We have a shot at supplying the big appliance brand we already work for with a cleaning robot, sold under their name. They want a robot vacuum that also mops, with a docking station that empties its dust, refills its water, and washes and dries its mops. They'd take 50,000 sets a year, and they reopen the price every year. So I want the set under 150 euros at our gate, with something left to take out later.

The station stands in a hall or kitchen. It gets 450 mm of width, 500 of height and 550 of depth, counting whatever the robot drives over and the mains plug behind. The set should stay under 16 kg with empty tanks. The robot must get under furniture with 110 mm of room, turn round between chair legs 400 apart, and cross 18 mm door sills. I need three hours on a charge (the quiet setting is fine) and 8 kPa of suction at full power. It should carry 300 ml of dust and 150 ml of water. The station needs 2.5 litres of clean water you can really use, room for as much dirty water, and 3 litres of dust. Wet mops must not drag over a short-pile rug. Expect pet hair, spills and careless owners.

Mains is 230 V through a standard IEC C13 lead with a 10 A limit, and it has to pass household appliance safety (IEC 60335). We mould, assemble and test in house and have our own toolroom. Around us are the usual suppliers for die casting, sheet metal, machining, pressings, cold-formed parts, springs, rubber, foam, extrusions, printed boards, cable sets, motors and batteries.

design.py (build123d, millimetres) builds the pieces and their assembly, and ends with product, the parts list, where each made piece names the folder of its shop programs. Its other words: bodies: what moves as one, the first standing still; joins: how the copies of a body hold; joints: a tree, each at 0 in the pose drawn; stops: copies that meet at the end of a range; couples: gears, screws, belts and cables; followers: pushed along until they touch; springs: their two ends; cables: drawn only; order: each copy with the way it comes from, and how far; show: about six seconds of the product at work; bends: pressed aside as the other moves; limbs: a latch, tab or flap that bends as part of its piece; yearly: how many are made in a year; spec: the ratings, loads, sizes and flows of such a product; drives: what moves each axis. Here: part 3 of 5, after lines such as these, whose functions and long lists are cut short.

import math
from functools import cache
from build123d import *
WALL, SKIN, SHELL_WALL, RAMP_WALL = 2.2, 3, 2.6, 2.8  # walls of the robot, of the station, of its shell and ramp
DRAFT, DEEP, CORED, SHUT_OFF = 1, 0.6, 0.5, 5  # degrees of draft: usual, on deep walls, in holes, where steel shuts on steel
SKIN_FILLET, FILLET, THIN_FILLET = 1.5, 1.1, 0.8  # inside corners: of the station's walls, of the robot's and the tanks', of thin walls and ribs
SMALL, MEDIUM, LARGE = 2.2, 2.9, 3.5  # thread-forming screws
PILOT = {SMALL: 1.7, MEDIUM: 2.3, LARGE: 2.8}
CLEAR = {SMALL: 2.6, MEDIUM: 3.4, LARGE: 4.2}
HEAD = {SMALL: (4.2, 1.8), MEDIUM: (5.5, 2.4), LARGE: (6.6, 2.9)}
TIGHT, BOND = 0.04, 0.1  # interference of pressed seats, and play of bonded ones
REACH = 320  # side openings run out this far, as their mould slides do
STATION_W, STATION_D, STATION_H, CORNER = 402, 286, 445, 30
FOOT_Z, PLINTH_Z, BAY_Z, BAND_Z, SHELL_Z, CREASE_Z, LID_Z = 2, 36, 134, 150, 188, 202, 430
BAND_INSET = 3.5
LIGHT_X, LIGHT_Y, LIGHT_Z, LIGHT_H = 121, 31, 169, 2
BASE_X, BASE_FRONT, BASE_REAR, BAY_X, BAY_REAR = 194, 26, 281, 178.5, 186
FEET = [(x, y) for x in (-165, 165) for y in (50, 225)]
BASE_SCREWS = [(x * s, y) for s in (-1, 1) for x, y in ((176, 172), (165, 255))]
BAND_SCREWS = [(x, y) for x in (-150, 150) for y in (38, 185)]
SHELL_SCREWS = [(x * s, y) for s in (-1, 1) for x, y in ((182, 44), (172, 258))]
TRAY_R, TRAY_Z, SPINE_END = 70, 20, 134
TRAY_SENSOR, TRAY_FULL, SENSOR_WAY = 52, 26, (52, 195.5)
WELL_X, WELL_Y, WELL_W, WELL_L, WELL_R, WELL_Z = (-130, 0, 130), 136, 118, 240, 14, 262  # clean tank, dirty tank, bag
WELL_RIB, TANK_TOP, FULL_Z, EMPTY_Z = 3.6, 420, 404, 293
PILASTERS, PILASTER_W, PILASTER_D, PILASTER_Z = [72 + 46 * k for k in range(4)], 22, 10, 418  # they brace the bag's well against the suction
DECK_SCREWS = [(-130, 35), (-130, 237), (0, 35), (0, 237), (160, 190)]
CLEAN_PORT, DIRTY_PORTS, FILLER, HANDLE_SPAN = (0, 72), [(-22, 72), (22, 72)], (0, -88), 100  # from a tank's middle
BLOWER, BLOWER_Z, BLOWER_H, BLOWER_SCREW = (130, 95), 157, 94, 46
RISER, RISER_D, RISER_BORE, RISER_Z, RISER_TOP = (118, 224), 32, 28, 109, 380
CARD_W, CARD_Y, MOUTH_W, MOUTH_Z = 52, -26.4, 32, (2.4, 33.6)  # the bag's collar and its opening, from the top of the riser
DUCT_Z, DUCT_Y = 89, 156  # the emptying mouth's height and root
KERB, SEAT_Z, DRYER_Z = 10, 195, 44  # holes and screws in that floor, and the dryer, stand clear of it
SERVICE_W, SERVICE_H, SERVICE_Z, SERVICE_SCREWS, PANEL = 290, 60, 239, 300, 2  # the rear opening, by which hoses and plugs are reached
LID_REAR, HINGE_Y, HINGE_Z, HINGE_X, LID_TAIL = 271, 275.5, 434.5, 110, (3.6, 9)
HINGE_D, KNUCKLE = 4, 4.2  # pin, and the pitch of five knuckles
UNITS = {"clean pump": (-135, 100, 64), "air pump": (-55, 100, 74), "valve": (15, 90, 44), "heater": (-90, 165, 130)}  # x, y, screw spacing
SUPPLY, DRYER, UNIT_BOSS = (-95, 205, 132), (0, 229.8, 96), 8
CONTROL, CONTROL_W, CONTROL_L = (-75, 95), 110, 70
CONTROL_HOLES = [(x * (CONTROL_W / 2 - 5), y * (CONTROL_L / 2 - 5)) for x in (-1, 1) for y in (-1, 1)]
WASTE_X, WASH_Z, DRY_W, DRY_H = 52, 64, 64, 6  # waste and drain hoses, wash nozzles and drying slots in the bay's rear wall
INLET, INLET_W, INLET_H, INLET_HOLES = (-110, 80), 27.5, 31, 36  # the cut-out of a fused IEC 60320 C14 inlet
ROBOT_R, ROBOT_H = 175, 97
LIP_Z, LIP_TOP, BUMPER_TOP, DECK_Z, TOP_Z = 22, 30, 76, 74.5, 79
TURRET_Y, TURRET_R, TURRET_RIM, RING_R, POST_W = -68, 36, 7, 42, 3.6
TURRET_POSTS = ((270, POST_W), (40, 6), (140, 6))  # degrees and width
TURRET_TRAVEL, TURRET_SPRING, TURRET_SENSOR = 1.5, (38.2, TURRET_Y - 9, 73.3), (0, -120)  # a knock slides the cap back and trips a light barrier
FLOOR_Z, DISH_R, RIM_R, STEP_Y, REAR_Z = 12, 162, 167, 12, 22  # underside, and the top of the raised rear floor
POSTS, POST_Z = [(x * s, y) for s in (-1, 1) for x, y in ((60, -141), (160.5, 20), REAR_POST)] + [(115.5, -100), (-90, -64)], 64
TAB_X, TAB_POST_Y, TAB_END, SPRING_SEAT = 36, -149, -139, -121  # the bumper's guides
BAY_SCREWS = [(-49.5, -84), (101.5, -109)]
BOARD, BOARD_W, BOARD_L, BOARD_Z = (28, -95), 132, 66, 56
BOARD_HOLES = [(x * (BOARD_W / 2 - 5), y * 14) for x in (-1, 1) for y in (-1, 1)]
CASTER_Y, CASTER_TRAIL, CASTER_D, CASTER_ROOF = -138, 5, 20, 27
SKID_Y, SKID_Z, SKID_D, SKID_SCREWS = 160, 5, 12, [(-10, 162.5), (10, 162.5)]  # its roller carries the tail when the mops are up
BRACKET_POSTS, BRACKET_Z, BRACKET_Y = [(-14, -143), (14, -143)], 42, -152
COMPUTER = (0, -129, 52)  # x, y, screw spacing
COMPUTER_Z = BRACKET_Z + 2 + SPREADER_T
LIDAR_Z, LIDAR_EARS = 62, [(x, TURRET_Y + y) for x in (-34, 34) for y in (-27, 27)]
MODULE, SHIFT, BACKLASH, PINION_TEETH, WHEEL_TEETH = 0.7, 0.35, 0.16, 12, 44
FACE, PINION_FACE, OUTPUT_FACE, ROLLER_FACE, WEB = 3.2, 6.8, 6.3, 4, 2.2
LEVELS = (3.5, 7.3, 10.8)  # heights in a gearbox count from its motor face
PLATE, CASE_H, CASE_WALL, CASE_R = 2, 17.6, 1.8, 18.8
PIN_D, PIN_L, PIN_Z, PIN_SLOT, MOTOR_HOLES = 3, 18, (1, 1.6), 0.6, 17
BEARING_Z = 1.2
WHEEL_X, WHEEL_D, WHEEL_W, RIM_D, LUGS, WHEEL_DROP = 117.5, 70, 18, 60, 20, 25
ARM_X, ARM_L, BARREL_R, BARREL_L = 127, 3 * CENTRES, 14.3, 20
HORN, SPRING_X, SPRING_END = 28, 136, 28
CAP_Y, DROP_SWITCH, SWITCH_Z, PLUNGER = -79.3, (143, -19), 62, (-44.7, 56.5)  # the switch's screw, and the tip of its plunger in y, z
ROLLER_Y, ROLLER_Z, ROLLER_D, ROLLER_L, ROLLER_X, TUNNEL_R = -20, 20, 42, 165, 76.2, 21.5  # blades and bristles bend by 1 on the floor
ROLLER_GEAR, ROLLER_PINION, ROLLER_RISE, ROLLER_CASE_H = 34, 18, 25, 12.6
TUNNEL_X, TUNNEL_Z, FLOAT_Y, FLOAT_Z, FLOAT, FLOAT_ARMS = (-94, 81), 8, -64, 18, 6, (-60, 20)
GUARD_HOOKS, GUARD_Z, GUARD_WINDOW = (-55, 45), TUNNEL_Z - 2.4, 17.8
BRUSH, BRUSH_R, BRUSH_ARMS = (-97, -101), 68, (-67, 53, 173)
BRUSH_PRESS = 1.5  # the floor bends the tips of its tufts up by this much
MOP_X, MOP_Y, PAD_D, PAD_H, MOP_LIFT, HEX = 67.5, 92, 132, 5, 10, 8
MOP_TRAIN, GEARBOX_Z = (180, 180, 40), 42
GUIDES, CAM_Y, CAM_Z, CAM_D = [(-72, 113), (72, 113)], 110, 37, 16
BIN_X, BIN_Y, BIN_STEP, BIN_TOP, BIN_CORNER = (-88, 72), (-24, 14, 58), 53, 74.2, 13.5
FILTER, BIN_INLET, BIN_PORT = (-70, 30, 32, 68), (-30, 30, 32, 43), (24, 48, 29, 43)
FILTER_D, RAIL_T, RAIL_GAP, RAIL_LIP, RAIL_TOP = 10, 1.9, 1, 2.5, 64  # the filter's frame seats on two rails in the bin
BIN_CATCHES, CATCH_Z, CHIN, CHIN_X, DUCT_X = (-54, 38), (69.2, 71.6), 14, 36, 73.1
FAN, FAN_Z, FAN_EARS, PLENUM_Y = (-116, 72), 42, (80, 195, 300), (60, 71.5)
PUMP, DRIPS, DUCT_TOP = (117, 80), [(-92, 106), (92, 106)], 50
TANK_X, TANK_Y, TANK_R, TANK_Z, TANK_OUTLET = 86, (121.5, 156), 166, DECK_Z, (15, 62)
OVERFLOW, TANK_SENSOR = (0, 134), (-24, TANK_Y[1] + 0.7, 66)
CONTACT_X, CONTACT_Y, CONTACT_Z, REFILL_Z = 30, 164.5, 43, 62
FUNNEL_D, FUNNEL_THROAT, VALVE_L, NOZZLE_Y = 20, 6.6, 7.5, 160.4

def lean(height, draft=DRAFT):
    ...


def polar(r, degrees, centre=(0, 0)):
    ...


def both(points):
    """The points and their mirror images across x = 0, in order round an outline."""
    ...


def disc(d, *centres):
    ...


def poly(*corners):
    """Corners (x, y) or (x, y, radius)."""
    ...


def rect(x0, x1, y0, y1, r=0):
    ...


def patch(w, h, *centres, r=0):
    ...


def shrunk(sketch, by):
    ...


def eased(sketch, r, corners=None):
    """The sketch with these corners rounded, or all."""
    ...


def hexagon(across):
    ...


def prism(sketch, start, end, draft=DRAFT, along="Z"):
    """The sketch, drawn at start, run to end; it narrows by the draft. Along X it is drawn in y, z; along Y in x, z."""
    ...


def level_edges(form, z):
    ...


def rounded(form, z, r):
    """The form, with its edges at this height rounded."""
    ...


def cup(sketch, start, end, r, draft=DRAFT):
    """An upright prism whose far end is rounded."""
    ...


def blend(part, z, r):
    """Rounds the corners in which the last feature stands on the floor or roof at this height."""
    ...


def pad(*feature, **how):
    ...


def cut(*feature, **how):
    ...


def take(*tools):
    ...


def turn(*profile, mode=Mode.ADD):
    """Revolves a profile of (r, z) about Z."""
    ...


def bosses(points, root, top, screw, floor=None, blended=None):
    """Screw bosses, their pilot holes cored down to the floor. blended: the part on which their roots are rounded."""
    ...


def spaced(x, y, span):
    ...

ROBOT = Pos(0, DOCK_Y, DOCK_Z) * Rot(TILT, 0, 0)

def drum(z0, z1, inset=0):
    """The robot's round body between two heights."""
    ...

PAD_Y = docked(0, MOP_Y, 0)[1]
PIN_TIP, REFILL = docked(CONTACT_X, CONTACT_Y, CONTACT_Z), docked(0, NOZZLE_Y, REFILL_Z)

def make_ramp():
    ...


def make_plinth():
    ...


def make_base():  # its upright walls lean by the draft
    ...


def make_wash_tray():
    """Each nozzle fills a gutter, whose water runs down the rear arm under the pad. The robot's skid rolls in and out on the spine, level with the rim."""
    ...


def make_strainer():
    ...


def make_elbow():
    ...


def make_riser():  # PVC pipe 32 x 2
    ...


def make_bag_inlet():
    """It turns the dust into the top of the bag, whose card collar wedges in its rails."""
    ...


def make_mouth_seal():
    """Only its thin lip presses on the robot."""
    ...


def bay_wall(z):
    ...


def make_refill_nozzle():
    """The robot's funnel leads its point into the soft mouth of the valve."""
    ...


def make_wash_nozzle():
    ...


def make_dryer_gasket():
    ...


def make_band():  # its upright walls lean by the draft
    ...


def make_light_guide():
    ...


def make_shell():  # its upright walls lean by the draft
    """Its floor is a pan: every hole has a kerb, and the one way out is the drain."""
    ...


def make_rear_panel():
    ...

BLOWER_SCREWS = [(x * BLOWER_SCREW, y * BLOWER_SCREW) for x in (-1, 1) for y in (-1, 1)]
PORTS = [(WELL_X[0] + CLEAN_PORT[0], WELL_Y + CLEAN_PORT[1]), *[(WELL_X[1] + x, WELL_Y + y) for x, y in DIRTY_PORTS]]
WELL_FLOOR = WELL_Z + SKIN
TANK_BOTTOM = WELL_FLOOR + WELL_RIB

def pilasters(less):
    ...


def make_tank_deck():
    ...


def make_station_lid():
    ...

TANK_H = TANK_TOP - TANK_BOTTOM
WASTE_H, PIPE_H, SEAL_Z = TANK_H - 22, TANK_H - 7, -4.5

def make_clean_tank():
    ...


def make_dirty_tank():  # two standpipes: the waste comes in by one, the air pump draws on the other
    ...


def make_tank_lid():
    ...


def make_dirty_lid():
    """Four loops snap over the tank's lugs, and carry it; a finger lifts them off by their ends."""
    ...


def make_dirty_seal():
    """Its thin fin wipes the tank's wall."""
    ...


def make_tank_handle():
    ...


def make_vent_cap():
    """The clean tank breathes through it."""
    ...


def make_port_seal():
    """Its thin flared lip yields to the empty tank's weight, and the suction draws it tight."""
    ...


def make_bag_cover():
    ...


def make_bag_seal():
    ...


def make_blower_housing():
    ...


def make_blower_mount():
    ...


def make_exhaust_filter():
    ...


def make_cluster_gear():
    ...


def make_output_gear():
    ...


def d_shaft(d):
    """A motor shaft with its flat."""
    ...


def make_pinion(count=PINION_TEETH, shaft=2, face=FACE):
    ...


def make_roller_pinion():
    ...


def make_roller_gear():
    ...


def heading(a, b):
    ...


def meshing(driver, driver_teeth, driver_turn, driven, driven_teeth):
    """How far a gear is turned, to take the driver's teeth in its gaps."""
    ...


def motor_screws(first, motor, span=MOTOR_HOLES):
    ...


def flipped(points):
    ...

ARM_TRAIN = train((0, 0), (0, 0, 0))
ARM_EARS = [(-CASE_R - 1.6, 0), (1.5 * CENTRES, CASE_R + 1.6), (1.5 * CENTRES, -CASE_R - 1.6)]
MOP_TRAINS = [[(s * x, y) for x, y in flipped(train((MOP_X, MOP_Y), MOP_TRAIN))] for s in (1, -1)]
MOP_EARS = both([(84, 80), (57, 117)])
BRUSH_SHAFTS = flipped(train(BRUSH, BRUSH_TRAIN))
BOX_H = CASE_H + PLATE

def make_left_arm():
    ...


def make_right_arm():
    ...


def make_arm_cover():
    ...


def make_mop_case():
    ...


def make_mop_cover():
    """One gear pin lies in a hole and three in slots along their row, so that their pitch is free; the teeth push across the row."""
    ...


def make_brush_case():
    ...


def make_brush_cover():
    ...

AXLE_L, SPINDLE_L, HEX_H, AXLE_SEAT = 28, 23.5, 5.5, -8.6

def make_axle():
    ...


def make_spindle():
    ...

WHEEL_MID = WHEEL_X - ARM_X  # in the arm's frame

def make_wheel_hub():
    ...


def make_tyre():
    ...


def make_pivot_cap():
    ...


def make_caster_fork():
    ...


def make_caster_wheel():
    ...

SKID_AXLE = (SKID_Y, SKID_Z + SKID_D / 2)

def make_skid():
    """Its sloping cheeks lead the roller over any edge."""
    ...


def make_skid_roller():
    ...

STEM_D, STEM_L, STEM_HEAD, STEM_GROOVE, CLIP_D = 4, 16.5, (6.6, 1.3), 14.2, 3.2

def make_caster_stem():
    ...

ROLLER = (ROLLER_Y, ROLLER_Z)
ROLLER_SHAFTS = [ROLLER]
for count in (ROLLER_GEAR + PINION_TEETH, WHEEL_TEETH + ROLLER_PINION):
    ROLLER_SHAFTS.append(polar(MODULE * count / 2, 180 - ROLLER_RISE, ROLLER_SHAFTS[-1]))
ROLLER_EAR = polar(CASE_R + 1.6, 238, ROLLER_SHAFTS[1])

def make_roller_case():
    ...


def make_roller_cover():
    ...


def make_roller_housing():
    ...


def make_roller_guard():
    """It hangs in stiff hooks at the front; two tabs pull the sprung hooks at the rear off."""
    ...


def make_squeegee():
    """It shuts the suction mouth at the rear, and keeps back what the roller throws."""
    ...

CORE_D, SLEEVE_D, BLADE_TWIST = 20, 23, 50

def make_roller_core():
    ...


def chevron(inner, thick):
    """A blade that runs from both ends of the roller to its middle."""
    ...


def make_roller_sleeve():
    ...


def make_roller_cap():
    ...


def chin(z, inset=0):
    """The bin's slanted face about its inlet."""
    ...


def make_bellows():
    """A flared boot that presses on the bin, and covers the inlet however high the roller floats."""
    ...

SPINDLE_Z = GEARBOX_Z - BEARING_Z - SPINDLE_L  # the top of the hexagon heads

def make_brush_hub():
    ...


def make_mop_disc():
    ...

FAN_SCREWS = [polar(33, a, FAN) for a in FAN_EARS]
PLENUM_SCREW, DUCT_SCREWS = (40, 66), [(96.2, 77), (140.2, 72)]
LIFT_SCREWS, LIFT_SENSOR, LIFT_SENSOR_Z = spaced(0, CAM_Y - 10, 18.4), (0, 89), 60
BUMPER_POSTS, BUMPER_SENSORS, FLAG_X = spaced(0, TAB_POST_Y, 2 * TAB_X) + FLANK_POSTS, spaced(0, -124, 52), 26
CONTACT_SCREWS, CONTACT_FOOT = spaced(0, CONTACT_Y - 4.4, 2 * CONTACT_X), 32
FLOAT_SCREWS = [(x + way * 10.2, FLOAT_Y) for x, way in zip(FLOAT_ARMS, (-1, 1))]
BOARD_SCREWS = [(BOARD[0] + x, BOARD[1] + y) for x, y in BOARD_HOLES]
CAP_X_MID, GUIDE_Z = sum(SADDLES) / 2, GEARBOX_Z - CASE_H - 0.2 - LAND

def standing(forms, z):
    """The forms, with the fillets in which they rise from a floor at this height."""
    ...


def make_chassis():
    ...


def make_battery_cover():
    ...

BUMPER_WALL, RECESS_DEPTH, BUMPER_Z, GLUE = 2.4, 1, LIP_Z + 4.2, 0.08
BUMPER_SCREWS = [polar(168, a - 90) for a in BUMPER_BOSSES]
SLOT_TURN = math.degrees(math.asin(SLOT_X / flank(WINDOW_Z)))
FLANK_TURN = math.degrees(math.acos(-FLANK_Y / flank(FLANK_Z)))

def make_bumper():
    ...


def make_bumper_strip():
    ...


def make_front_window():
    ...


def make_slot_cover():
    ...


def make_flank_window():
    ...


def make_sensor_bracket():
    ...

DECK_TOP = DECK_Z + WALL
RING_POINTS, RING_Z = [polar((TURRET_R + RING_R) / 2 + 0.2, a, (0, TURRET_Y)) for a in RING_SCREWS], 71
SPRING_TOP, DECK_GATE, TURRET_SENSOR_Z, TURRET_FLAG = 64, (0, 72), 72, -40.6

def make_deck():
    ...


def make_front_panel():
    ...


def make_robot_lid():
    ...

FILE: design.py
def make_turret_cap():
    r, rim = TURRET_R, ROBOT_H - TURRET_RIM
    feet = [(x, y - TURRET_Y) for x, y in RING_POINTS]
    with BuildPart() as part:
        turn((0, ROBOT_H), (r - 0.2, ROBOT_H, 1.2), (r, rim), (r - 2, rim), (r - 2.1, ROBOT_H - 2, THIN_FILLET), (0, ROBOT_H - 2))
        turn((r + 0.6, DECK_TOP), (RING_R, DECK_TOP), (RING_R - 0.1, TOP_Z - 0.3), (r + 2.6, TOP_Z - 0.3), (r + 2.1, TOP_Z + 0.8), (r + 0.7, TOP_Z + 0.8))
        side = poly((r - 1.7, DECK_TOP), (r + 1.1, DECK_TOP), (r + 1, TOP_Z + 0.8), (r + 0.2, TOP_Z + 2.5), (r + 0.02, rim), (r - 1.9, rim))
        for degrees, w in TURRET_POSTS:
            inner = prism(patch(w, 10, (0, r)), rim, DECK_TOP, DEEP) & prism(disc(2 * r), rim, DECK_TOP, 0)
            root = prism(patch(w - 2 * lean(rim - DECK_TOP, DEEP), 10, (0, r)), DECK_TOP, rim, DEEP)
            add(Rot(0, 0, degrees - 90) * (prism(side, -w, w, 0, "X") & (inner + root)))
        pad(disc(5, *feet), DECK_TOP, RING_Z - 0.2)
        cut(disc(PILOT[SMALL] + 0.06, *feet), RING_Z - 0.2, DECK_TOP + 0.4, CORED)
        pad(patch(3.6, 3, (TURRET_SPRING[0], TURRET_SPRING[1] - TURRET_Y - 1.5)), DECK_TOP, RING_Z, CORED)
        pad(patch(1.5, 2.3, (0, TURRET_FLAG)), DECK_TOP, TURRET_SENSOR_Z - 4)
    return part.part


def make_refill_funnel():
    """It catches the station's nozzle up to 6 off its middle, and steers the tail onto it. Its mouth lies on z = 0."""
    r, throat = FUNNEL_D / 2, FUNNEL_THROAT / 2
    depth = r - 1 - throat
    with BuildPart() as part:
        turn((r - 1, 0), (r, 0), (r, -2.4), (r + 1.4, -2.4), (r + 1.4, -3.9), (throat + depth - 1.7, -3.9), (throat + 2.2, -depth), (throat, -depth))
    return part.part


# ---------------------------------------------------------------- robot: bin, ducts, tank and contacts
def bin_openings():
    """Inlet from the roller, window for the filter, and the emptying port; the lid's catches go with the first two."""
    catches = Sketch() + [rect(x - 5, x + 5, *CATCH_Z) for x in BIN_CATCHES]
    front = prism(rect(*BIN_INLET, 2), BIN_Y[1] + 4, -REACH, 0, "Y") + prism(catches, BIN_Y[0] + 4, -REACH, 0, "Y")
    return front, prism(rect(*FILTER, 2) + catches, BIN_Y[2] - 4, REACH, 0, "Y"), prism(rect(*BIN_PORT, 3), BIN_X[1] - 4, REACH, 0, "X")


def bin_plan(inset, front=BIN_Y[0]):
    """One corner is cut off, to let the fan's duct pass."""
    x0, x1, y0, y1, r, corner = BIN_X[0] + inset, BIN_X[1] - inset, front + inset, BIN_Y[2] - inset, 4 - inset, BIN_CORNER - inset + lean(inset, 22.5)
    return poly((x0, y0, r), (x1, y0, r), (x1, y1, r), (x0 + corner, y1, r), (x0, y1 - corner, r))


def bin_form(wall):
    y0, step, y1 = BIN_Y
    box = lambda front, bottom: prism(bin_plan(wall, front), BIN_TOP, bottom + wall, DEEP)
    low, high = REAR_Z + wall, BIN_STEP + wall
    slant = prism(poly((chin(low, wall), low), (y1 - 10, low), (y1 - 10, high), (chin(high, wall), high)), -CHIN_X, CHIN_X, 0, "X")
    return box(y0, BIN_STEP) + box(step - 0.4, REAR_Z) + (slant & prism(rect(wall - CHIN_X, CHIN_X - wall, y0, y1), high, low, DEEP))


def filter_rails():
    """An angle at each end of the window: the gasket and the station's suction press the filter's frame against them."""
    seat, rear, rails = BIN_Y[2] - FILTER_D, BIN_Y[2] - 0.9, Sketch()
    for x, way in zip(FILTER[:2], (-1, 1)):
        side, back, tip = x + way * RAIL_GAP, x + way * (RAIL_GAP + RAIL_T), x - way * RAIL_LIP
        rails += poly((side, rear), (back, rear), (back, seat - RAIL_T, RAIL_T), (tip, seat - RAIL_T), (tip, seat), (side, seat))
    return prism(rails, REAR_Z + 1.8, RAIL_TOP, CORED)

def make_bin():
    wall = lambda z: BIN_Y[1] - 0.4 + lean(BIN_TOP - z, DEEP)
    y, low = wall(BIN_STEP), BIN_STEP - 2
    cove = poly((y - 2, BIN_STEP + 1), (y - 2, BIN_STEP), (y, BIN_STEP, THIN_FILLET), (wall(low), low), (y + 1, low), (y + 1, BIN_STEP + 1))
    with BuildPart() as part:
        add(bin_form(0))
        fillet(ShapeList(level_edges(part.part, BIN_STEP)).filter_by(Axis.X).sort_by(Axis.Y)[1], THIN_FILLET)  # over the slanted face
        pad(cove, BIN_X[0] + 5, BIN_X[1] - 5, 0, "X")  # and under the step on each side of it
        take(rounded(rounded(bin_form(1.8), REAR_Z + 1.8, THIN_FILLET), BIN_STEP + 1.8, THIN_FILLET), *bin_openings())
        add(standing(filter_rails(), REAR_Z + 1.8) & bin_form(1.2))
    return part.part


def make_bin_lid():
    (x0, x1), (y0, _, y1) = BIN_X, BIN_Y
    grips = spaced((x0 + x1) / 2, 12, 50)
    with BuildPart() as part:
        pad(bin_plan(0), BIN_TOP, BIN_TOP + 2)
        pad(bin_plan(1.9) - bin_plan(3.4), BIN_TOP, CATCH_Z[0] - 0.6, DEEP)
        for y, way in ((y0, 1), (y1, -1)):
            barb = poly((y + way * 2.4, CATCH_Z[0] + 0.1), (y + way * 2.4, CATCH_Z[1] - 0.1), (y + way * 1.2, CATCH_Z[1] - 0.1), (y + way * 1.25, CATCH_Z[1] - 0.6), (y + way * 2, CATCH_Z[0] + 0.1))
            for x in BIN_CATCHES:
                pad(barb, x - 4, x + 4, 0, "X")
        add(cup(patch(21.6, 37.6, *grips, r=7.8), BIN_TOP, BIN_TOP - 9.8, THIN_FILLET + 1.8))
        blend(part, BIN_TOP, THIN_FILLET)
        take(cup(patch(18, 34, *grips, r=6), BIN_TOP + 2, BIN_TOP - 8, THIN_FILLET))
    return part.part


def flap(x0, x1, z0, z1):
    """Only the strip above the opening is bonded."""
    with BuildPart() as part:
        pad(patch(x1 - x0 + 4, z1 - z0 + 6, r=2), 0, 1, 0)
    return part.part


def make_inlet_flap():
    return flap(*BIN_INLET)


def make_emptying_flap():
    return flap(*BIN_PORT)


def make_filter_gasket():
    x0, x1, z0, z1 = FILTER
    with BuildPart() as part:
        pad(patch(x1 - x0 + 6, z1 - z0 + 4, r=3) - patch(x1 - x0 - 6, z1 - z0 - 8, r=2), 0, 3.5, 0)
    return part.part


def duct_feet(points):
    """Hollow feet that fit over the chassis's bosses."""
    pad(disc(10.2, *points), REAR_Z, REAR_Z + 11)
    cut(disc(6.7, *points), REAR_Z, REAR_Z + 9)
    cut(disc(CLEAR[MEDIUM], *points), REAR_Z + 9, REAR_Z + 11, 0)


DUCT_CORNER = 1.4
THROAT = [(-76, PLENUM_Y[1]), (-81.5, 76.3)]  # the duct widens here, round the mop drive


def along_bin(x):
    """The duct's front follows the bin's cut corner."""
    return x, min(PLENUM_Y[0], BIN_Y[2] + x - BIN_X[0] - BIN_CORNER + 1.2)


def plenum():
    (y0, y1), end, bend = PLENUM_Y, BIN_X[0] + 1, BIN_X[0] + BIN_CORNER + 0.8
    return poly((FILTER[1] + 5.5, y0), (FILTER[1] + 5.5, y1), *THROAT, (end, THROAT[1][1]), along_bin(end), along_bin(bend))


def bowl():
    (y0, y1), bend = PLENUM_Y, BIN_X[0] + BIN_CORNER + 0.8
    link = poly((FILTER[0], y0), (FILTER[0], y1), *THROAT, (FAN[0], THROAT[1][1]), (-104, 54.5), along_bin(-89), along_bin(bend))
    return disc(50, FAN) + link


def plenum_plan(i):
    return shrunk(plenum() + bowl(), i)


def make_fan_duct():
    top = FILTER[3]
    with BuildPart() as part:
        pad(eased(plenum(), DUCT_CORNER), REAR_Z, top + 4, DEEP)
        pad(eased(bowl(), DUCT_CORNER), REAR_Z, FAN_Z - 2, DEEP)
        duct_feet([PLENUM_SCREW])
        take(cup(eased(shrunk(plenum(), 1.6), DUCT_CORNER), REAR_Z, top + 2.2, THIN_FILLET, DEEP))
        take(cup(eased(shrunk(bowl(), 1.6), DUCT_CORNER), REAR_Z, FAN_Z - 3.8, THIN_FILLET, DEEP))
        cut(disc(28, FAN), FAN_Z, FAN_Z - 4, 0)
        take(plenum_window())
    return part.part


def plenum_window():
    x0, x1, z0, z1 = FILTER
    return prism(rect(x0 + 3, x1 - 3, z0 + 4, z1 - 4, 2), PLENUM_Y[0] + 3, -REACH, 0, "Y")


def make_fan_gasket():
    with BuildPart() as part:
        pad(disc(46) - disc(28), 0, 3, 0)
    return part.part


PORT_MID = (sum(BIN_PORT[:2]) / 2, sum(BIN_PORT[2:]) / 2)


def port_window(more=0):
    """The room in which the emptying flap swings."""
    y0, y1, z0, z1 = BIN_PORT
    return patch(y1 - y0 + 5.4 + 2 * more, z1 - z0 + 7.4 + 2 * more, r=2 + more)


def make_emptying_gasket():
    with BuildPart() as part:
        pad(port_window(3) - port_window(), 0, 2.5, 0)
    return part.part


def duct_openings():
    return prism(Pos(*PORT_MID) * port_window(), DUCT_X + 3, -REACH, 0, "X"), prism(patch(24, 20, (RISER[0], 37), r=7), 96, REACH, 0, "Y")


def duct_plan(i):
    return poly((DUCT_X + i, 17 + i), (102 - i, 17 + i), (102 - i, 43 + i), (136 - i, 58 + i), (136 - i, 145), (100.4 + i, 145), (100.4 + i, 69 - i), (DUCT_X + i, 58.5 - i))


def make_emptying_duct():
    with BuildPart() as part:
        add(prism(duct_plan(0), REAR_Z, DUCT_TOP + 1) & drum(0, 80, WALL + 0.3))
        duct_feet(DUCT_SCREWS)
        way = (prism(duct_plan(1.8), REAR_Z, DUCT_TOP - 0.8) & drum(0, 80, WALL + 2.1)).solid()
        take(way.fillet(THIN_FILLET, way.edges() - level_edges(way, REAR_Z)))
        bosses([(PUMP[0], PUMP[1] + y) for y in (-20, 20)], DUCT_TOP + 1, DUCT_TOP + 6, SMALL)
        take(*duct_openings())
    return part.part


def robot_tank_plan(i):
    return eased(rect(i - TANK_X, TANK_X - i, TANK_Y[0] + i, TANK_Y[1] - i) & disc(2 * (TANK_R - i)), 4 - i)


def tank_holes():
    return prism(disc(8, (0, REFILL_Z)), TANK_Y[1] - 3, REACH, 0, "Y"), prism(disc(8, TANK_OUTLET), TANK_Y[0] + 3, -REACH, 0, "Y")


def make_water_tank():
    """It breathes by the standpipe, through which any excess falls between the mops into the wash tray."""
    with BuildPart() as part:
        pad(robot_tank_plan(0), TANK_Z, REAR_Z)
        take(cup(robot_tank_plan(1.6), TANK_Z, REAR_Z + 1.6, THIN_FILLET))
        pad(disc(9.6, OVERFLOW), REAR_Z + 1.6, TANK_Z - 2, DEEP)
        blend(part, REAR_Z + 1.6, THIN_FILLET)
        pad(disc(8.8, OVERFLOW), REAR_Z, REAR_Z - 3)
        cut(disc(6.4, OVERFLOW), REAR_Z - 3, TANK_Z - 2, DEEP)
        take(*tank_holes())
    return part.part


def make_water_tank_lid():
    with BuildPart() as part:
        pad(robot_tank_plan(0), TANK_Z, TANK_Z + 1.8)
        pad(robot_tank_plan(1.7) - robot_tank_plan(2.9), TANK_Z, TANK_Z - 1.5)
    return part.part


STRIP, STRIP_R, CONTACT_W, CONTACT_H, CONTACT_L = 0.4, 0.8, 11, 18, 7.4


def make_charging_contact():
    """Its face lies in y = 0, its foot on z = 0."""
    with BuildPart() as part:
        pad(poly((-CONTACT_L, 0), (0, 0, STRIP_R + STRIP), (0, CONTACT_H), (-STRIP, CONTACT_H), (-STRIP, STRIP, STRIP_R), (-CONTACT_L, STRIP)), -CONTACT_W / 2, CONTACT_W / 2, 0, "X")
        cut(disc(CLEAR[SMALL], (0, CONTACT_SCREWS[0][1] - CONTACT_Y)), 0, STRIP, 0)
    return part.part


def circuit_board(width, length, holes, d):
    with BuildPart() as part:
        pad(patch(width, length, r=3) - disc(d, *holes), 0, 1.6, 0)
    return part.part


def make_main_board():
    return circuit_board(BOARD_W, BOARD_L, BOARD_HOLES, 2.7)


def make_station_board():
    return circuit_board(CONTROL_W, CONTROL_L, CONTROL_HOLES, 3.2)


# ---------------------------------------------------------------- springs and bought parts, drawn to their outer sizes
WHEEL_SPRING = dict(wire=0.9, outer=7, active_coils=47, free_length=54, fitted_length=round(SPRING_END + ARM_L - 4, 1), ends="hooks")
MOP_SPRING = dict(wire=0.6, outer=7.6, active_coils=12, free_length=32, fitted_length=SPRING_TOP - GEARBOX_Z, ends="closed")
BUMPER_SPRING = dict(wire=0.4, outer=5.4, active_coils=8, free_length=23, fitted_length=SPRING_SEAT - TAB_END, ends="closed")


def ring(bore, d, height):
    with BuildPart() as part:
        pad(disc(d) - disc(bore) if bore else disc(d), 0, height, 0)
    return part.part


def coil(spring):
    return ring(spring["outer"] - 2 * spring["wire"], spring["outer"], spring["fitted_length"])


def make_wheel_spring():
    return coil(WHEEL_SPRING)


def make_mop_spring():
    return coil(MOP_SPRING)


def make_bumper_spring():
    return coil(BUMPER_SPRING)


def turned(*profile):
    with BuildPart() as part:
        turn(*profile)
    return part.part


@cache
def screw(d, length, head=None, point=0.8):
    across, high = head or HEAD[d]
    with BuildPart() as part:
        turn((0, -length), (d * (0.5 - point / 2), -length), (d / 2, point * d - length), (d / 2, 0), (across / 2, 0), (across / 2, 0.55 * high), (across / 3, high), (0, high))
        cut(patch(d, d / 4) + patch(d / 4, d), high, high * 0.4, 0)
    return part.part


def dowel(d, length):
    return turned((0, 0), (d / 2 - 0.3, 0), (d / 2, 0.3), (d / 2, length - 0.3), (d / 2 - 0.3, length), (0, length))


def bearing(bore, outside, width):
    """The inner and the outer ring."""
    split = bore + 0.31 * (outside - bore)
    return ring(bore, split, width), ring(split + 0.04, outside, width)


def e_clip():
    with BuildPart() as part:
        pad(disc(7) - disc(3.2) - rect(-1.35, 1.35, 0, 4), 0, 0.6, 0)
    return part.part


def motor(d, length, shaft, flat, reach, boss):
    """Can and rotor; the face lies on z = 0, with two M2.5 holes."""
    with BuildPart() as can:
        turn((0, -length), (d / 2 - 0.6, -length), (d / 2, 0.6 - length), (d / 2, 0), (boss / 2, 0), (boss / 2, 1.5), (shaft / 2 + 0.02, 1.5), (shaft / 2 + 0.02, -4), (d / 2 - 3.6, -4), (d / 2 - 3.6, 3 - length), (shaft / 2 + 0.02, 3 - length), (shaft / 2 + 0.02, 1 - length), (0, 1 - length))
        cut(disc(2.5, (0, -MOTOR_HOLES / 2), (0, MOTOR_HOLES / 2)), 0, -3.6, 0)
    with BuildPart() as rotor:
        turn((0, 1.1 - length), (shaft / 2, 1.1 - length), (shaft / 2, 3.1 - length), (d / 2 - 4, 3.1 - length), (d / 2 - 4, -4.1), (shaft / 2, -4.1), (shaft / 2, flat), (0, flat))
        pad(d_shaft(shaft), flat, reach, 0)
    return can.part, rotor.part


def lift_motor():
    """N20 gear motor on its foot, and its shaft; they lie along y."""
    face = CAM_Y - 3
    with BuildPart() as case:
        pad(patch(12, 10, (0, CAM_Z)), face, face - 9, 0, "Y")
        pad(disc(12, (0, CAM_Z)) & patch(12, 10, (0, CAM_Z)), face - 9, face - 24, 0, "Y")
        pad(patch(23.4, 6, (0, CAM_Y - 10), r=2) + rect(-4, 4, face - 22, face) - disc(CLEAR[SMALL], *LIFT_SCREWS), CAM_Z - 6, CAM_Z - 5, 0)
        cut(disc(3.04, (0, CAM_Z)), face, face - 7, 0, "Y")
        cut(disc(4.1, (0, CAM_Z)), face - 4, face - 6.1, 0, "Y")
    with BuildPart() as shaft:
        pad(disc(3, (0, CAM_Z)), face - 6.9, face + 0.8, 0, "Y")
        pad(disc(4, (0, CAM_Z)), face - 4.05, face - 6.05, 0, "Y")
        pad(disc(3, (0, CAM_Z)) & rect(-2, 2, CAM_Z - 1, CAM_Z + 2), face + 0.8, CAM_Y + 2, 0, "Y")
    return case.part, shaft.part


def lidar():
    ears = [(x, y - TURRET_Y) for x, y in LIDAR_EARS]
    with BuildPart() as base:
        pad(disc(76) + patch(76, 62, r=4) + patch(46, 26, (-42, 0), r=12) - disc(CLEAR[SMALL], *ears), 0, 4, 0)
        pad(disc(62), 4, 16, 0)
        pad(disc(23, (-52, 0)), 4, 11, 0)
        cut(disc(25.06), 16, 4, 0)
        cut(disc(30.1), 4, 7.1, 0)
    with BuildPart() as head:
        turn((0, 4.05), (15, 4.05), (15, 7.05), (12.5, 7.05), (12.5, 16.3), (31, 16.3), (31, 31.5, 2), (0, 31.5))
        cut(disc(7, (-13, 22.5), (13, 22.5)), 25, 32, 0, "Y")
    return base.part, head.part


def fan():
    ears = [polar(33, a) for a in FAN_EARS]
    with BuildPart() as case:
        pad(disc(9, *ears) + [Rot(0, 0, a) * rect(0, 33, -4.5, 4.5) for a in FAN_EARS] - disc(CLEAR[MEDIUM], *ears), 0, 3, 0)
        pad(disc(56) + Rot(0, 0, 128) * rect(0, 28.5, -12, 12), 0, 20, 0)
        pad(disc(30), 20, 32, 0)
        cut(disc(50) + Rot(0, 0, 128) * rect(0, 30, -10.5, 10.5), 2, 18, 0)
        cut(disc(26), 0, 2, 0)
        cut(disc(3.04), 18, 31, 0)
        cut(disc(14.6), 21, 29, 0)
    with BuildPart() as impeller:
        pad(disc(46), 15.5, 17, 0)
        pad(Sketch() + [Rot(0, 0, 40 * k) * poly((9, 0), (21, -8), (21.4, -7.2), (9.5, 0.8)) for k in range(9)], 3, 15.5, 0)
        turn((0, 17), (1.5, 17), (1.5, 21.1), (7, 21.1), (7, 28.9), (1.5, 28.9), (1.5, 30.9), (0, 30.9))
    return case.part, impeller.part


def block(w, l, h, r=1):
    with BuildPart() as part:
        pad(patch(w, l, r=r), 0, h, 0)
    return part.part


def battery():
    """Eight cells in a shrunk sleeve."""
    with BuildPart() as part:
        pad(patch(135, 38, r=3), 0, 37, 0)
        fillet(level_edges(part.part, 37), 2)
    return part.part


def footed(w, l, h, span, hole=MEDIUM, motor_d=0):
    """A unit with two lugs along x, and its motor or coil on top."""
    with BuildPart() as part:
        pad(patch(span + 8, 8, r=3) - disc(CLEAR[hole], *spaced(0, 0, span)), 0, 2, 0)
        pad(patch(w, l, r=3), 0, h * (0.5 if motor_d else 1), 0)
        if motor_d:
            pad(disc(motor_d), h * 0.5, h, 0)
    return part.part


def flanged(outline, depth, flange=1.5, behind=4):
    """A unit that sits in a wall from z = 0 to depth; its flange and back lie under z = 0."""
    with BuildPart() as part:
        pad(outline(0), -behind, depth, 0)
        pad(outline(flange), -1, 0, 0)
    return part.part


def light_barrier():
    with BuildPart() as part:
        pad(rect(-4, 4, -14, 3, 0.5) - rect(-1.5, 1.5, -15, -7) - disc(CLEAR[SMALL]), 0, 5, 0)
    return part.part


def drop_switch():
    """Case and plunger. The arm's horn presses it in by 1 when the wheel hangs right down."""
    (tip, z), screw_y = PLUNGER, DROP_SWITCH[1]
    face = tip + 4.7
    with BuildPart() as case:
        pad(rect(-3, 3, face, screw_y + 3) - disc(CLEAR[SMALL], (0, screw_y)), SWITCH_Z - 2, SWITCH_Z, 0)
        pad(rect(-3, 3, face, face + 7), z - 2, SWITCH_Z - 2, 0)
        cut(disc(2.1, (0, z)), face, face + 2, 0, "Y")
        cut(disc(3.1, (0, z)), face + 2, face + 4.5, 0, "Y")
    return case.part, Pos(0, tip, z) * TO_REAR * turned((0, 0), (1, 0, 0.95), (1, 6.7), (1.5, 6.7), (1.5, 7.7), (0, 7.7))


def tank_valve(*mouth):
    """Its barb snaps behind the tank's wall."""
    return turned((1.5, -5), (3.8, -5), (4.7, -2), (4.2, -2), (4.2, 0), (5.5, 0), (5.5, 2), (4.6, 2), *mouth)


def camera():
    with BuildPart() as part:
        turn((0, 16.2), (2.4, 15.7), (2.6, 15.2), (4, 15.2), (4.4, 16.4), (6, 16.4), (6, 0), (0, 0))
        pad(patch(14, 14, r=1), -4, 0, 0)
    return part.part


def bristle_tuft():
    """It droops from its flat root in the hub's fork."""
    with BuildPart() as part:
        pad(poly((8.05, 6), (21, 6), (BRUSH_R - 0.5, -BRUSH_PRESS), (BRUSH_R, 1.5 - BRUSH_PRESS), (21, 8.2), (8.05, 8.8)), -3, 3, 0, "Y")
        add(prism(poly((8, -1.5), (24, -1.5), (BRUSH_R + 1, -2.6), (BRUSH_R + 1, 2.6), (24, 1.5), (8, 1.5)), -BRUSH_PRESS - 1, 10, 0), mode=Mode.INTERSECT)
    return part.part


def pleated_filter():
    x0, x1, z0, z1 = FILTER
    with BuildPart() as part:
        pad(patch(x1 - x0 + TIGHT, z1 - z0 + TIGHT, ((x0 + x1) / 2, (z0 + z1) / 2), r=2), BIN_Y[2] - FILTER_D, BIN_Y[2] - 0.3, 0, "Y")
        cut(patch(2, z1 - z0 - 8, *[(x0 + 6 + 4 * k, (z0 + z1) / 2) for k in range(23)]), BIN_Y[2], BIN_Y[2] - 8, 0, "Y")
    return part.part


def dust_bag():
    """It bulges round the pilasters and the riser. Pulling the collar up shuts its slide."""
    (x, y), top = RISER, PILASTER_Z + 3

    def body(skin):
        outline = patch(WELL_W - 7 - 2 * skin, WELL_L - 7 - 2 * skin, (WELL_X[2], WELL_Y), r=WELL_R) - pilasters(-0.5 - skin) - patch(RISER_D + 2 + 2 * skin, 80, (x, y + 23 - skin), r=16)
        return prism(outline, TANK_BOTTOM + skin, top - skin, 0) - prism(rect(0, x + 30 + skin, y + CARD_Y - 5 - skin, STATION_D), RISER_TOP - RISER_D / 2 - 1 - skin, top, 0)

    opening = lambda more: rect(x - MOUTH_W / 2 - more, x + MOUTH_W / 2 + more, RISER_TOP + MOUTH_Z[0] - more, RISER_TOP + MOUTH_Z[1] + more, 3)
    with BuildPart() as part:
        add(body(0) - body(0.5))
        pad(rect(x - CARD_W / 2, x + CARD_W / 2, RISER_TOP - 6, top, 2), y + CARD_Y - 1.7, y + CARD_Y + 1.7, 0, "Y")
        pad(opening(1), y + CARD_Y - 5.5, y + CARD_Y, 0, "Y")
        cut(opening(0), y + CARD_Y - 6, y + CARD_Y + 2, 0, "Y")
    return part.part


def waste_valve():
    """A duckbill, stretched over the standpipe."""
    bill = lambda r, top: prism(disc(2 * r), -8, top, 0) & prism(poly(*both([(r + 0.1, -8), (r + 0.1, 1), (0.6, top)])), -12, 12, 0, "Y")
    return bill(9.6, 16) - bill(8.1, 13)


def blower():
    with BuildPart() as part:
        turn((0, -2), (30, -2), (30, 0), (42, 0), (42, 5), (36, 5), (36, 56), (50, 60), (52, 62), (52, BLOWER_H, 5), (30, BLOWER_H), (30, BLOWER_H + 2), (18, BLOWER_H + 2), (18, BLOWER_H - 14), (0, BLOWER_H - 14))
    return part.part


def mains_inlet():
    with BuildPart() as part:
        pad(patch(INLET_W, INLET_H, r=1), 0, 20, 0)
        pad(patch(INLET_HOLES + 8, INLET_H + 4, r=3) - disc(CLEAR[MEDIUM], *spaced(0, 0, INLET_HOLES)), -2.5, 0, 0)
        cut(poly(*both([(12.2, -4), (12.2, 7), (7, 12.4)])), -2.5, 14, 0)  # takes the C13 plug
    return part.part


def lock_nut():
    with BuildPart() as part:
        pad(hexagon(5.5), 0, 2.4, 0)
        pad(disc(5.2), 2.4, 4, 0)
        cut(disc(3), 0, 4, 0)
    return part.part


def charging_pin():
    """Sprung pin, drawn as the robot presses it in; it points along z from the wall's face."""
    tip = bay_wall(PIN_TIP[2]) - PIN_TIP[1] - 0.03
    return turned((0, -10), (5, -10), (5, 0), (6.5, 0), (6.5, 1.5), (4, 1.5), (4, 6), (2, 6), (2, tip, 1.8), (0, tip))


# ---------------------------------------------------------------- places
FLIP, TO_FRONT, TO_REAR = Rot(180, 0, 0), Rot(90, 0, 0), Rot(-90, 0, 0)  # these turn z down, to -y and to +y
ARM_BOXES = [ROBOT * Location(Plane((s * ARM_X, 0, WHEEL_D / 2), x_dir=(0, -1, 0), z_dir=(s, 0, 0))) for s in (1, -1)]
FLAT_BOX = ROBOT * Pos(0, 0, GEARBOX_Z) * FLIP
ROLLER_BOX = ROBOT * Location(Plane.YZ.offset(TUNNEL_X[1]))
ROLLER_AXIS = ROLLER_BOX * Pos(*ROLLER, ROLLER_X - ROLLER_L - TUNNEL_X[1])
GEARBOXES = {"left wheel": (ARM_BOXES[0], ARM_TRAIN), "right wheel": (ARM_BOXES[1], ARM_TRAIN), "left mop": (FLAT_BOX, MOP_TRAINS[0]), "right mop": (FLAT_BOX, MOP_TRAINS[1]), "side brush": (FLAT_BOX, BRUSH_SHAFTS)}
MOTORS, ROTORS, MOTOR_SCREWS, PINIONS, CLUSTERS, GEAR_PINS, OUTPUTS = [], [], [], [], [], [], []
for box, (out, second, first, drive) in GEARBOXES.values():
    MOTORS.append(box * Pos(*drive) * Rot(0, 0, heading(first, drive)))
    ROTORS.append(box * Pos(*drive))
    MOTOR_SCREWS += [box * Pos(*p, PLATE) for p in motor_screws(first, drive)]
    PINIONS.append(box * Pos(*drive, LEVELS[0] - 0.3))
    phase = 0
    for driver, shaft, level, seat in zip((drive, first, second), (first, second, out), LEVELS, (*PIN_Z, None)):
        phase = meshing(driver, PINION_TEETH, phase, shaft, WHEEL_TEETH)
        (CLUSTERS if seat else OUTPUTS).append(box * Pos(*shaft, level) * Rot(0, 0, phase))
        GEAR_PINS += [box * Pos(*shaft, seat)] if seat else []
ROLLER_PHASE = meshing(ROLLER_SHAFTS[1], PINION_TEETH, 0, ROLLER, ROLLER_GEAR)
ROLLER_CORE = ROLLER_AXIS * Rot(0, 0, ROLLER_PHASE)
ROLLER_MOTOR = ROLLER_BOX * Pos(*ROLLER_SHAFTS[2]) * Rot(0, 0, heading(*ROLLER_SHAFTS[1:]))
ROLLER_ROTOR = ROLLER_BOX * Pos(*ROLLER_SHAFTS[2]) * Rot(0, 0, meshing(ROLLER_SHAFTS[1], WHEEL_TEETH, 0, ROLLER_SHAFTS[2], ROLLER_PINION))
MOTOR_SCREWS += [ROLLER_BOX * Pos(*p, PLATE) for p in motor_screws(*ROLLER_SHAFTS[1:])]
CLUSTERS.append(ROLLER_BOX * Pos(*ROLLER_SHAFTS[1], PLATE + 0.35 + FACE + PINION_FACE) * FLIP)
BEARINGS = [box * Pos(0, 0, BEARING_Z) for box in ARM_BOXES] + [FLAT_BOX * Pos(*t[0], CASE_H) for t in MOP_TRAINS]
TIP_BEARINGS = [FLAT_BOX * Pos(*t[0], BEARING_Z) for t in MOP_TRAINS]
MOPS, BRUSH_HUB = [ROBOT * Pos(s * MOP_X, MOP_Y) for s in (1, -1)], ROBOT * Pos(*BRUSH)
CASTER, SWITCHES = ROBOT * Pos(0, CASTER_Y), [ROBOT * Pos(s * DROP_SWITCH[0], 0) for s in (1, -1)]
INLET_FLAP = ROBOT * Pos(sum(BIN_INLET[:2]) / 2, chin(sum(BIN_INLET[2:]) / 2 + 0.4, 1.8), sum(BIN_INLET[2:]) / 2 + 0.4) * Rot(CHIN, 0, 0) * TO_REAR * Rot(0, 0, 180)
PORT_FLAP = ROBOT * Pos(BIN_X[1] - lean(BIN_TOP - PORT_MID[1], DEEP), *PORT_MID) * Rot(0, DEEP, 0) * Location(Plane.YZ)
TANKS = [Pos(x, WELL_Y, TANK_BOTTOM) for x in WELL_X[:2]]
TANK_LIDS = [tank_at * Pos(0, 0, TANK_H) for tank_at in TANKS]
INLET_FACE = Pos(INLET[0], BASE_REAR - lean(INLET[1] - PLINTH_Z, DEEP), INLET[1]) * Rot(90 + DEEP, 0, 0)
LEVEL_SENSORS = [
    Pos(WELL_X[0] + 28, WELL_Y + WELL_L / 2 + SKIN - lean(LID_Z - SKIN - EMPTY_Z), EMPTY_Z) * Rot(-90 - DRAFT, 0, 0),  # the clean tank is down to its valve's mouth
    Pos(WELL_X[1], WELL_Y - WELL_L / 2 - SKIN + lean(LID_Z - SKIN - FULL_Z), FULL_Z) * Rot(90 + DRAFT, 0, 0),  # the dirty tank is full
    Pos(TRAY_SENSOR, PAD_Y + TRAY_R + 2.4 - lean(PLINTH_Z - TRAY_FULL), TRAY_FULL) * Rot(-90 - DRAFT, 0, 0),  # the wash tray does not drain
    ROBOT * Pos(*TANK_SENSOR) * TO_REAR,  # the robot's tank is full
]
SERVICE_FACE = Pos(0, STATION_D - lean(LID_Z - SERVICE_Z, DEEP), SERVICE_Z) * Rot(-90 - DEEP, 0, 0)
SHELL_FLOOR, BAND_FLOOR = SHELL_Z + SKIN, BAND_Z + SKIN
SPRING_Z = WHEEL_D / 2 + HORN


def at(points, z, frame=Pos(), turned_by=Rot()):
    return [frame * Pos(x, y, z) * turned_by for x, y in points]


def on_bay_wall(x, z):
    return Pos(x, bay_wall(z), z) * TO_FRONT


def each(piece, places):
    return [place * piece for place in places]


SMALL_SCREWS = {
    "arm": [box * Pos(*p, BOX_H) for box in ARM_BOXES for p in ARM_EARS],
    "mop": at(flipped(MOP_EARS), BOX_H, FLAT_BOX),
    "roller": [ROLLER_BOX * Pos(*ROLLER_EAR, ROLLER_CASE_H + PLATE)],
    "switch": at(spaced(0, DROP_SWITCH[1], 2 * DROP_SWITCH[0]), SWITCH_Z - 2, ROBOT, FLIP),
    "lift": at(LIFT_SCREWS, CAM_Z - 5, ROBOT),
    "pump": at([(PUMP[0], PUMP[1] + y) for y in (-20, 20)], DUCT_TOP + 8, ROBOT),
    "contact": at(CONTACT_SCREWS, CONTACT_FOOT + STRIP, ROBOT),
    "strip": at(BUMPER_SCREWS, BUMPER_Z - 2, ROBOT, FLIP),
    "bracket": at(BRACKET_POSTS, BRACKET_Z + 2, ROBOT),
    "board": at(BOARD_SCREWS, BOARD_Z + 1.6, ROBOT),
}
LONG_SCREWS = {
    "barrier": at(BUMPER_SENSORS, 31, ROBOT),
    "deck barriers": at([LIFT_SENSOR], LIFT_SENSOR_Z - 5, ROBOT, FLIP) + at([TURRET_SENSOR], TURRET_SENSOR_Z - 5, ROBOT, FLIP),
    "lidar": at(LIDAR_EARS, LIDAR_Z, ROBOT, FLIP),
    "computer": at(spaced(*COMPUTER), COMPUTER_Z + 2, ROBOT),
}
MEDIUM_SCREWS = {
    "cap": at(spaced(0, CAP_Y, 2 * CAP_X_MID), FLOOR_Z - 2, ROBOT, FLIP),
    "duct": at([PLENUM_SCREW, *DUCT_SCREWS], REAR_Z + 11, ROBOT),
    "fan": at(FAN_SCREWS, FAN_Z + 3, ROBOT),
    "skid": at(SKID_SCREWS, REAR_Z - 4, ROBOT, FLIP),
    "battery": at(BAY_SCREWS, FLOOR_Z - 2, ROBOT, FLIP),
    "deck": at(POSTS, POST_Z - 2, ROBOT, FLIP),
    "dryer": at(spaced(*DRYER), DRYER_Z + 2),
    "supply": at(spaced(*SUPPLY), BAND_FLOOR + 8),
    "control": at(CONTROL_HOLES, BAND_FLOOR + 7.6, Pos(*CONTROL)),
    "units": at([p for unit in UNITS.values() for p in spaced(*unit)], SHELL_FLOOR + UNIT_BOSS + 2),
    "panel": at(spaced(0, 0, SERVICE_SCREWS), 0, SERVICE_FACE),
}
LARGE_SCREWS = {
    "base": at(BASE_SCREWS, PLINTH_Z - SKIN, turned_by=FLIP),
    "band": at(BAND_SCREWS, BAND_FLOOR),
    "shell": at(SHELL_SCREWS, SEAT_Z + SKIN),
    "blower": at(BLOWER_SCREWS, WELL_FLOOR, Pos(*BLOWER)),
    "deck": at(DECK_SCREWS, WELL_FLOOR),
}
COLLAR_SCREWS = {"float": at(FLOAT_SCREWS, FLOAT_Z + 2.4, ROBOT), "bumper": at(BUMPER_POSTS, LIP_Z + 2.3, ROBOT)}

if __name__ == "__main__":
    wheel_motor, flat_motor, roller_motor = motor(24.4, 24, 2, 3.2, 7, 6.4), motor(32, 19.5, 2, 3.2, 7, 6.4), motor(27.7, 38, 3, 7.3, 11.8, 10)
    axle_bearing, tip_bearing, roller_bearing, end_bearing = bearing(6, 13, 5), bearing(5, 11, 5), bearing(10, 19, 5), bearing(5, 16, 5)
    lift, scanner, suction, switch = lift_motor(), lidar(), fan(), drop_switch()
    assembly = Compound(children=[
        Pos() * make_plinth(),  # Plinth-1
        Pos() * make_base(),  # Base-1
        Pos() * make_ramp(),  # Ramp-1
        Pos() * make_wash_tray(),  # Wash tray-1
        Pos(0, PAD_Y + 50, TRAY_Z + 2) * make_strainer(),  # Strainer-1
        Pos(*RISER, DUCT_Z) * make_elbow(),  # Elbow-1
        Pos(*RISER, RISER_Z) * make_riser(),  # Riser-1

        Pos(*RISER, RISER_TOP) * make_bag_inlet(),  # Bag inlet-1
        Pos(RISER[0], 0, DUCT_Z) * make_mouth_seal(),  # Mouth seal-1
        on_bay_wall(0, REFILL[2]) * make_refill_nozzle(),  # Refill nozzle-1
        *each(make_wash_nozzle(), [on_bay_wall(s * MOP_X, WASH_Z) for s in (-1, 1)]),  # Wash nozzle
        Pos(0, DRYER[1] - 40, WASH_Z) * TO_FRONT * make_dryer_gasket(),  # Dryer gasket-1
        Pos() * make_band(),  # Band-1
        Pos(0, 0, LIGHT_Z) * make_light_guide(),  # Light guide-1
        Pos(*CONTROL, BAND_FLOOR + 6) * make_station_board(),  # Station board-1
        Pos() * make_shell(),  # Shell-1
        SERVICE_FACE * make_rear_panel(),  # Rear panel-1
        Pos() * make_tank_deck(),  # Tank deck-1
        Pos() * make_station_lid(),  # Station lid-1
        TANKS[0] * make_clean_tank(),  # Clean tank-1
        TANKS[1] * make_dirty_tank(),  # Dirty tank-1
        TANK_LIDS[0] * make_tank_lid(),  # Tank lid-1
        TANK_LIDS[1] * make_dirty_lid(),  # Dirty tank lid-1
        TANK_LIDS[1] * make_dirty_seal(),  # Dirty tank seal-1
        *each(make_tank_handle(), [lid * Pos(0, 0, 2.4) for lid in TANK_LIDS]),  # Tank handle
        TANK_LIDS[0] * Pos(*FILLER, 2.4) * make_vent_cap(),  # Vent cap-1
        TANKS[1] * Pos(*DIRTY_PORTS[0], WASTE_H) * waste_valve(),  # Waste valve-1
        TANKS[1] * Pos(*DIRTY_PORTS[1], PIPE_H) * turned((0, 3), (8, 3), (8, 0), (6.03, 0), (6.03, -4), (4.7, -4), (4.7, 2.6), (0, 2.6)),  # Vent membrane-1
        *each(make_port_seal(), at(PORTS, WELL_FLOOR)),  # Port seal
        Pos(WELL_X[2], WELL_Y, LID_Z + 2) * make_bag_cover(),  # Bag cover-1
        Pos(WELL_X[2], WELL_Y, LID_Z - 0.5) * make_bag_seal(),  # Bag seal-1
        Pos(*BLOWER, WELL_FLOOR) * make_exhaust_filter(),  # Blower filter-1
        Pos(*BLOWER, BLOWER_Z) * make_blower_housing(),  # Blower housing-1
        *each(make_blower_mount(), [Pos(*BLOWER, BLOWER_Z + 2.1), Pos(*BLOWER, WELL_Z - 4.6)]),  # Blower mount
        Pos(*BLOWER, BLOWER_Z + 6.75) * blower(),  # Blower-1
        Pos() * dust_bag(),  # Dust bag-1
        TANKS[0] * Pos(*CLEAN_PORT) * turned((2.5, 0), (6.87, 0), (6.95, 8), (8, 8), (8, 20), (2.5, 20)),  # Tank valve-1
        Pos(*UNITS["clean pump"][:2], SHELL_FLOOR + UNIT_BOSS) * footed(42, 40, 58, UNITS["clean pump"][2], motor_d=28),  # Clean water pump-1
        Pos(*UNITS["air pump"][:2], SHELL_FLOOR + UNIT_BOSS) * footed(54, 48, 58, UNITS["air pump"][2], motor_d=36),  # Air pump-1
        Pos(*UNITS["valve"][:2], SHELL_FLOOR + UNIT_BOSS) * footed(26, 30, 46, UNITS["valve"][2], motor_d=22),  # Diverter valve-1
        Pos(*UNITS["heater"][:2], SHELL_FLOOR + UNIT_BOSS) * footed(112, 34, 36, UNITS["heater"][2]),  # Water heater-1
        Pos(*DRYER[:2], DRYER_Z) * footed(82, 80, 38, DRYER[2]),  # Dryer-1
        Pos(*SUPPLY[:2], BAND_FLOOR + 6) * footed(116, 52, 26, SUPPLY[2]),  # Power supply-1
        INLET_FACE * mains_inlet(),  # Mains inlet-1
        *each(screw(3, 10, (5.6, 2.4), 0.12), at(spaced(0, 0, INLET_HOLES), -2.5, INLET_FACE, FLIP)),  # Inlet screw
        *each(lock_nut(), at(spaced(0, 0, INLET_HOLES), SKIN, INLET_FACE, Rot(0, 0, 30))),  # Inlet nut
        *each(charging_pin(), [on_bay_wall(s * CONTACT_X, PIN_TIP[2]) for s in (-1, 1)]),  # Charging pin
        on_bay_wall(0, PIN_TIP[2]) * Pos(0, 0, lean(7.5, DEEP)) * FLIP * flanged(lambda m: patch(24 + 2 * m, 12 + 2 * m, r=2 + m), 10, 1.5, 1),  # Beacon-1
        Pos(LIGHT_X + 25, BAND_INSET + lean(SHELL_Z - LIGHT_Z, DEEP) + 9, LIGHT_Z - 2) * block(48, 2, 6, 0.3),  # Light board-1
        *each(block(20, 12, 3), LEVEL_SENSORS),  # Level sensor
        *each(dowel(HINGE_D, 20), [Pos(s * (HINGE_X - 10), HINGE_Y, HINGE_Z) * Rot(0, s * 90, 0) for s in (-1, 1)]),  # Hinge pin
        *each(turned((0, 0), (5, 0), (4.2, -3), (0, -3)), at(FEET, FOOT_Z + 1)),  # Foot
        ROBOT * make_chassis(),  # Chassis-1
        ROBOT * make_battery_cover(),  # Battery cover-1
        ROBOT * make_deck(),  # Deck-1
        ROBOT * make_front_panel(),  # Front panel-1
        ROBOT * make_robot_lid(),  # Robot lid-1
        ROBOT * Pos(0, TURRET_Y) * make_turret_cap(),  # Turret cap-1
        ROBOT * make_bumper(),  # Bumper-1
        ROBOT * make_bumper_strip(),  # Bumper strip-1
        ROBOT * make_front_window(),  # Front window-1
        *each(make_slot_cover(), [ROBOT * Rot(0, 0, s * SLOT_TURN) for s in (-1, 1)]),  # Laser window
        *each(make_flank_window(), [ROBOT * Rot(0, 0, s * FLANK_TURN) for s in (-1, 1)]),  # Flank window
        *each(make_bumper_spring(), at(spaced(0, TAB_END, 2 * TAB_X), LIP_Z + 1, ROBOT, TO_REAR) + [ROBOT * Pos(*TURRET_SPRING) * TO_REAR]),  # Bumper spring
        ROBOT * make_sensor_bracket(),  # Sensor bracket-1
        ARM_BOXES[0] * make_left_arm(),  # Left wheel arm-1
        ARM_BOXES[1] * make_right_arm(),  # Right wheel arm-1
        *each(make_arm_cover(), ARM_BOXES),  # Arm cover
        *each(make_wheel_hub(), [box * Pos(0, 0, WHEEL_MID) for box in ARM_BOXES]),  # Wheel hub
        *each(make_tyre(), [box * Pos(0, 0, WHEEL_MID) for box in ARM_BOXES]),  # Tyre
        *each(make_axle(), [box * Pos(0, 0, AXLE_SEAT) * FLIP for box in ARM_BOXES]),  # Axle
        *each(make_pivot_cap(), at(spaced(0, 0, 2 * CAP_X_MID), 0, ROBOT)),  # Pivot cap
        *each(make_wheel_spring(), at([(s * SPRING_X, 2 - ARM_L) for s in (1, -1)], SPRING_Z, ROBOT, TO_REAR)),  # Wheel spring
        *each(make_pinion(), PINIONS),  # Pinion
        *each(make_cluster_gear(), CLUSTERS),  # Cluster gear
        *each(make_output_gear(), OUTPUTS),  # Output gear
        CASTER * make_caster_fork(),  # Caster fork-1
        CASTER * Pos(0, CASTER_TRAIL, CASTER_D / 2) * Rot(0, 90, 0) * make_caster_wheel(),  # Caster wheel-1
        CASTER * Pos(0, 0, CASTER_D + 2) * make_caster_stem(),  # Caster stem-1
        CASTER * Pos(-9, CASTER_TRAIL, CASTER_D / 2) * Rot(0, 90, 0) * dowel(PIN_D, 18),  # Caster pin-1
        CASTER * Pos(0, 0, CASTER_D + 2 + STEM_GROOVE + 0.02) * e_clip(),  # Caster clip-1
        ROBOT * make_skid(),  # Skid-1
        ROBOT * Pos(0, *SKID_AXLE) * Rot(0, 90, 0) * make_skid_roller(),  # Skid roller-1
        ROBOT * Pos(-7, *SKID_AXLE) * Rot(0, 90, 0) * dowel(PIN_D, 14),  # Skid pin-1
        ROBOT * make_roller_housing(),  # Roller housing-1
        ROBOT * make_roller_guard(),  # Roller guard-1
        ROBOT * Pos(0, ROLLER_Y + GUARD_WINDOW, GUARD_Z) * make_squeegee(),  # Squeegee-1
        ROBOT * make_bellows(),  # Bellows-1
        ROLLER_BOX * make_roller_case(),  # Roller gear case-1
        ROLLER_BOX * make_roller_cover(),  # Roller gear cover-1
        ROLLER_BOX * Pos(*ROLLER, 3) * Rot(0, 0, ROLLER_PHASE) * make_roller_gear(),  # Roller gear-1
        ROLLER_ROTOR * Pos(0, 0, 7.3) * make_roller_pinion(),  # Roller pinion-1
        ROLLER_BOX * Pos(*ROLLER_SHAFTS[1], 0.3) * dowel(PIN_D, 14),  # Roller gear pin-1
        ROLLER_CORE * make_roller_core(),  # Roller core-1
        ROLLER_CORE * make_roller_sleeve(),  # Roller sleeve-1
        *each(chevron(SLEEVE_D / 2 - 0.2, 2.4), [ROLLER_CORE * Rot(0, 0, 120 * k + 80) for k in range(3)]),  # Bristle strip
        ROLLER_AXIS * Pos(0, 0, -0.4) * FLIP * make_roller_cap(),  # Roller end cap-1
        ROLLER_AXIS * end_bearing[0],  # End bearing inner ring-1
        ROLLER_AXIS * end_bearing[1],  # End bearing outer ring-1
        ROLLER_BOX * Pos(*ROLLER, -3) * roller_bearing[0],  # Roller bearing inner ring-1
        ROLLER_BOX * Pos(*ROLLER, -3) * roller_bearing[1],  # Roller bearing outer ring-1
        ROLLER_MOTOR * roller_motor[0],  # Roller motor-1
        ROLLER_ROTOR * roller_motor[1],  # Roller motor rotor-1
        FLAT_BOX * make_brush_case(),  # Side brush gear case-1
        FLAT_BOX * make_brush_cover(),  # Side brush gear cover-1
        BRUSH_HUB * make_brush_hub(),  # Side brush hub-1
        *each(bristle_tuft(), [BRUSH_HUB * Rot(0, 0, a) for a in BRUSH_ARMS]),  # Bristle tuft
        FLAT_BOX * make_mop_case(),  # Mop gear case-1
        FLAT_BOX * make_mop_cover(),  # Mop gear cover-1
        *each(make_spindle(), [place * Pos(0, 0, SPINDLE_Z) * FLIP for place in (*MOPS, BRUSH_HUB)]),  # Spindle
        *each(make_mop_disc(), MOPS),  # Mop disc
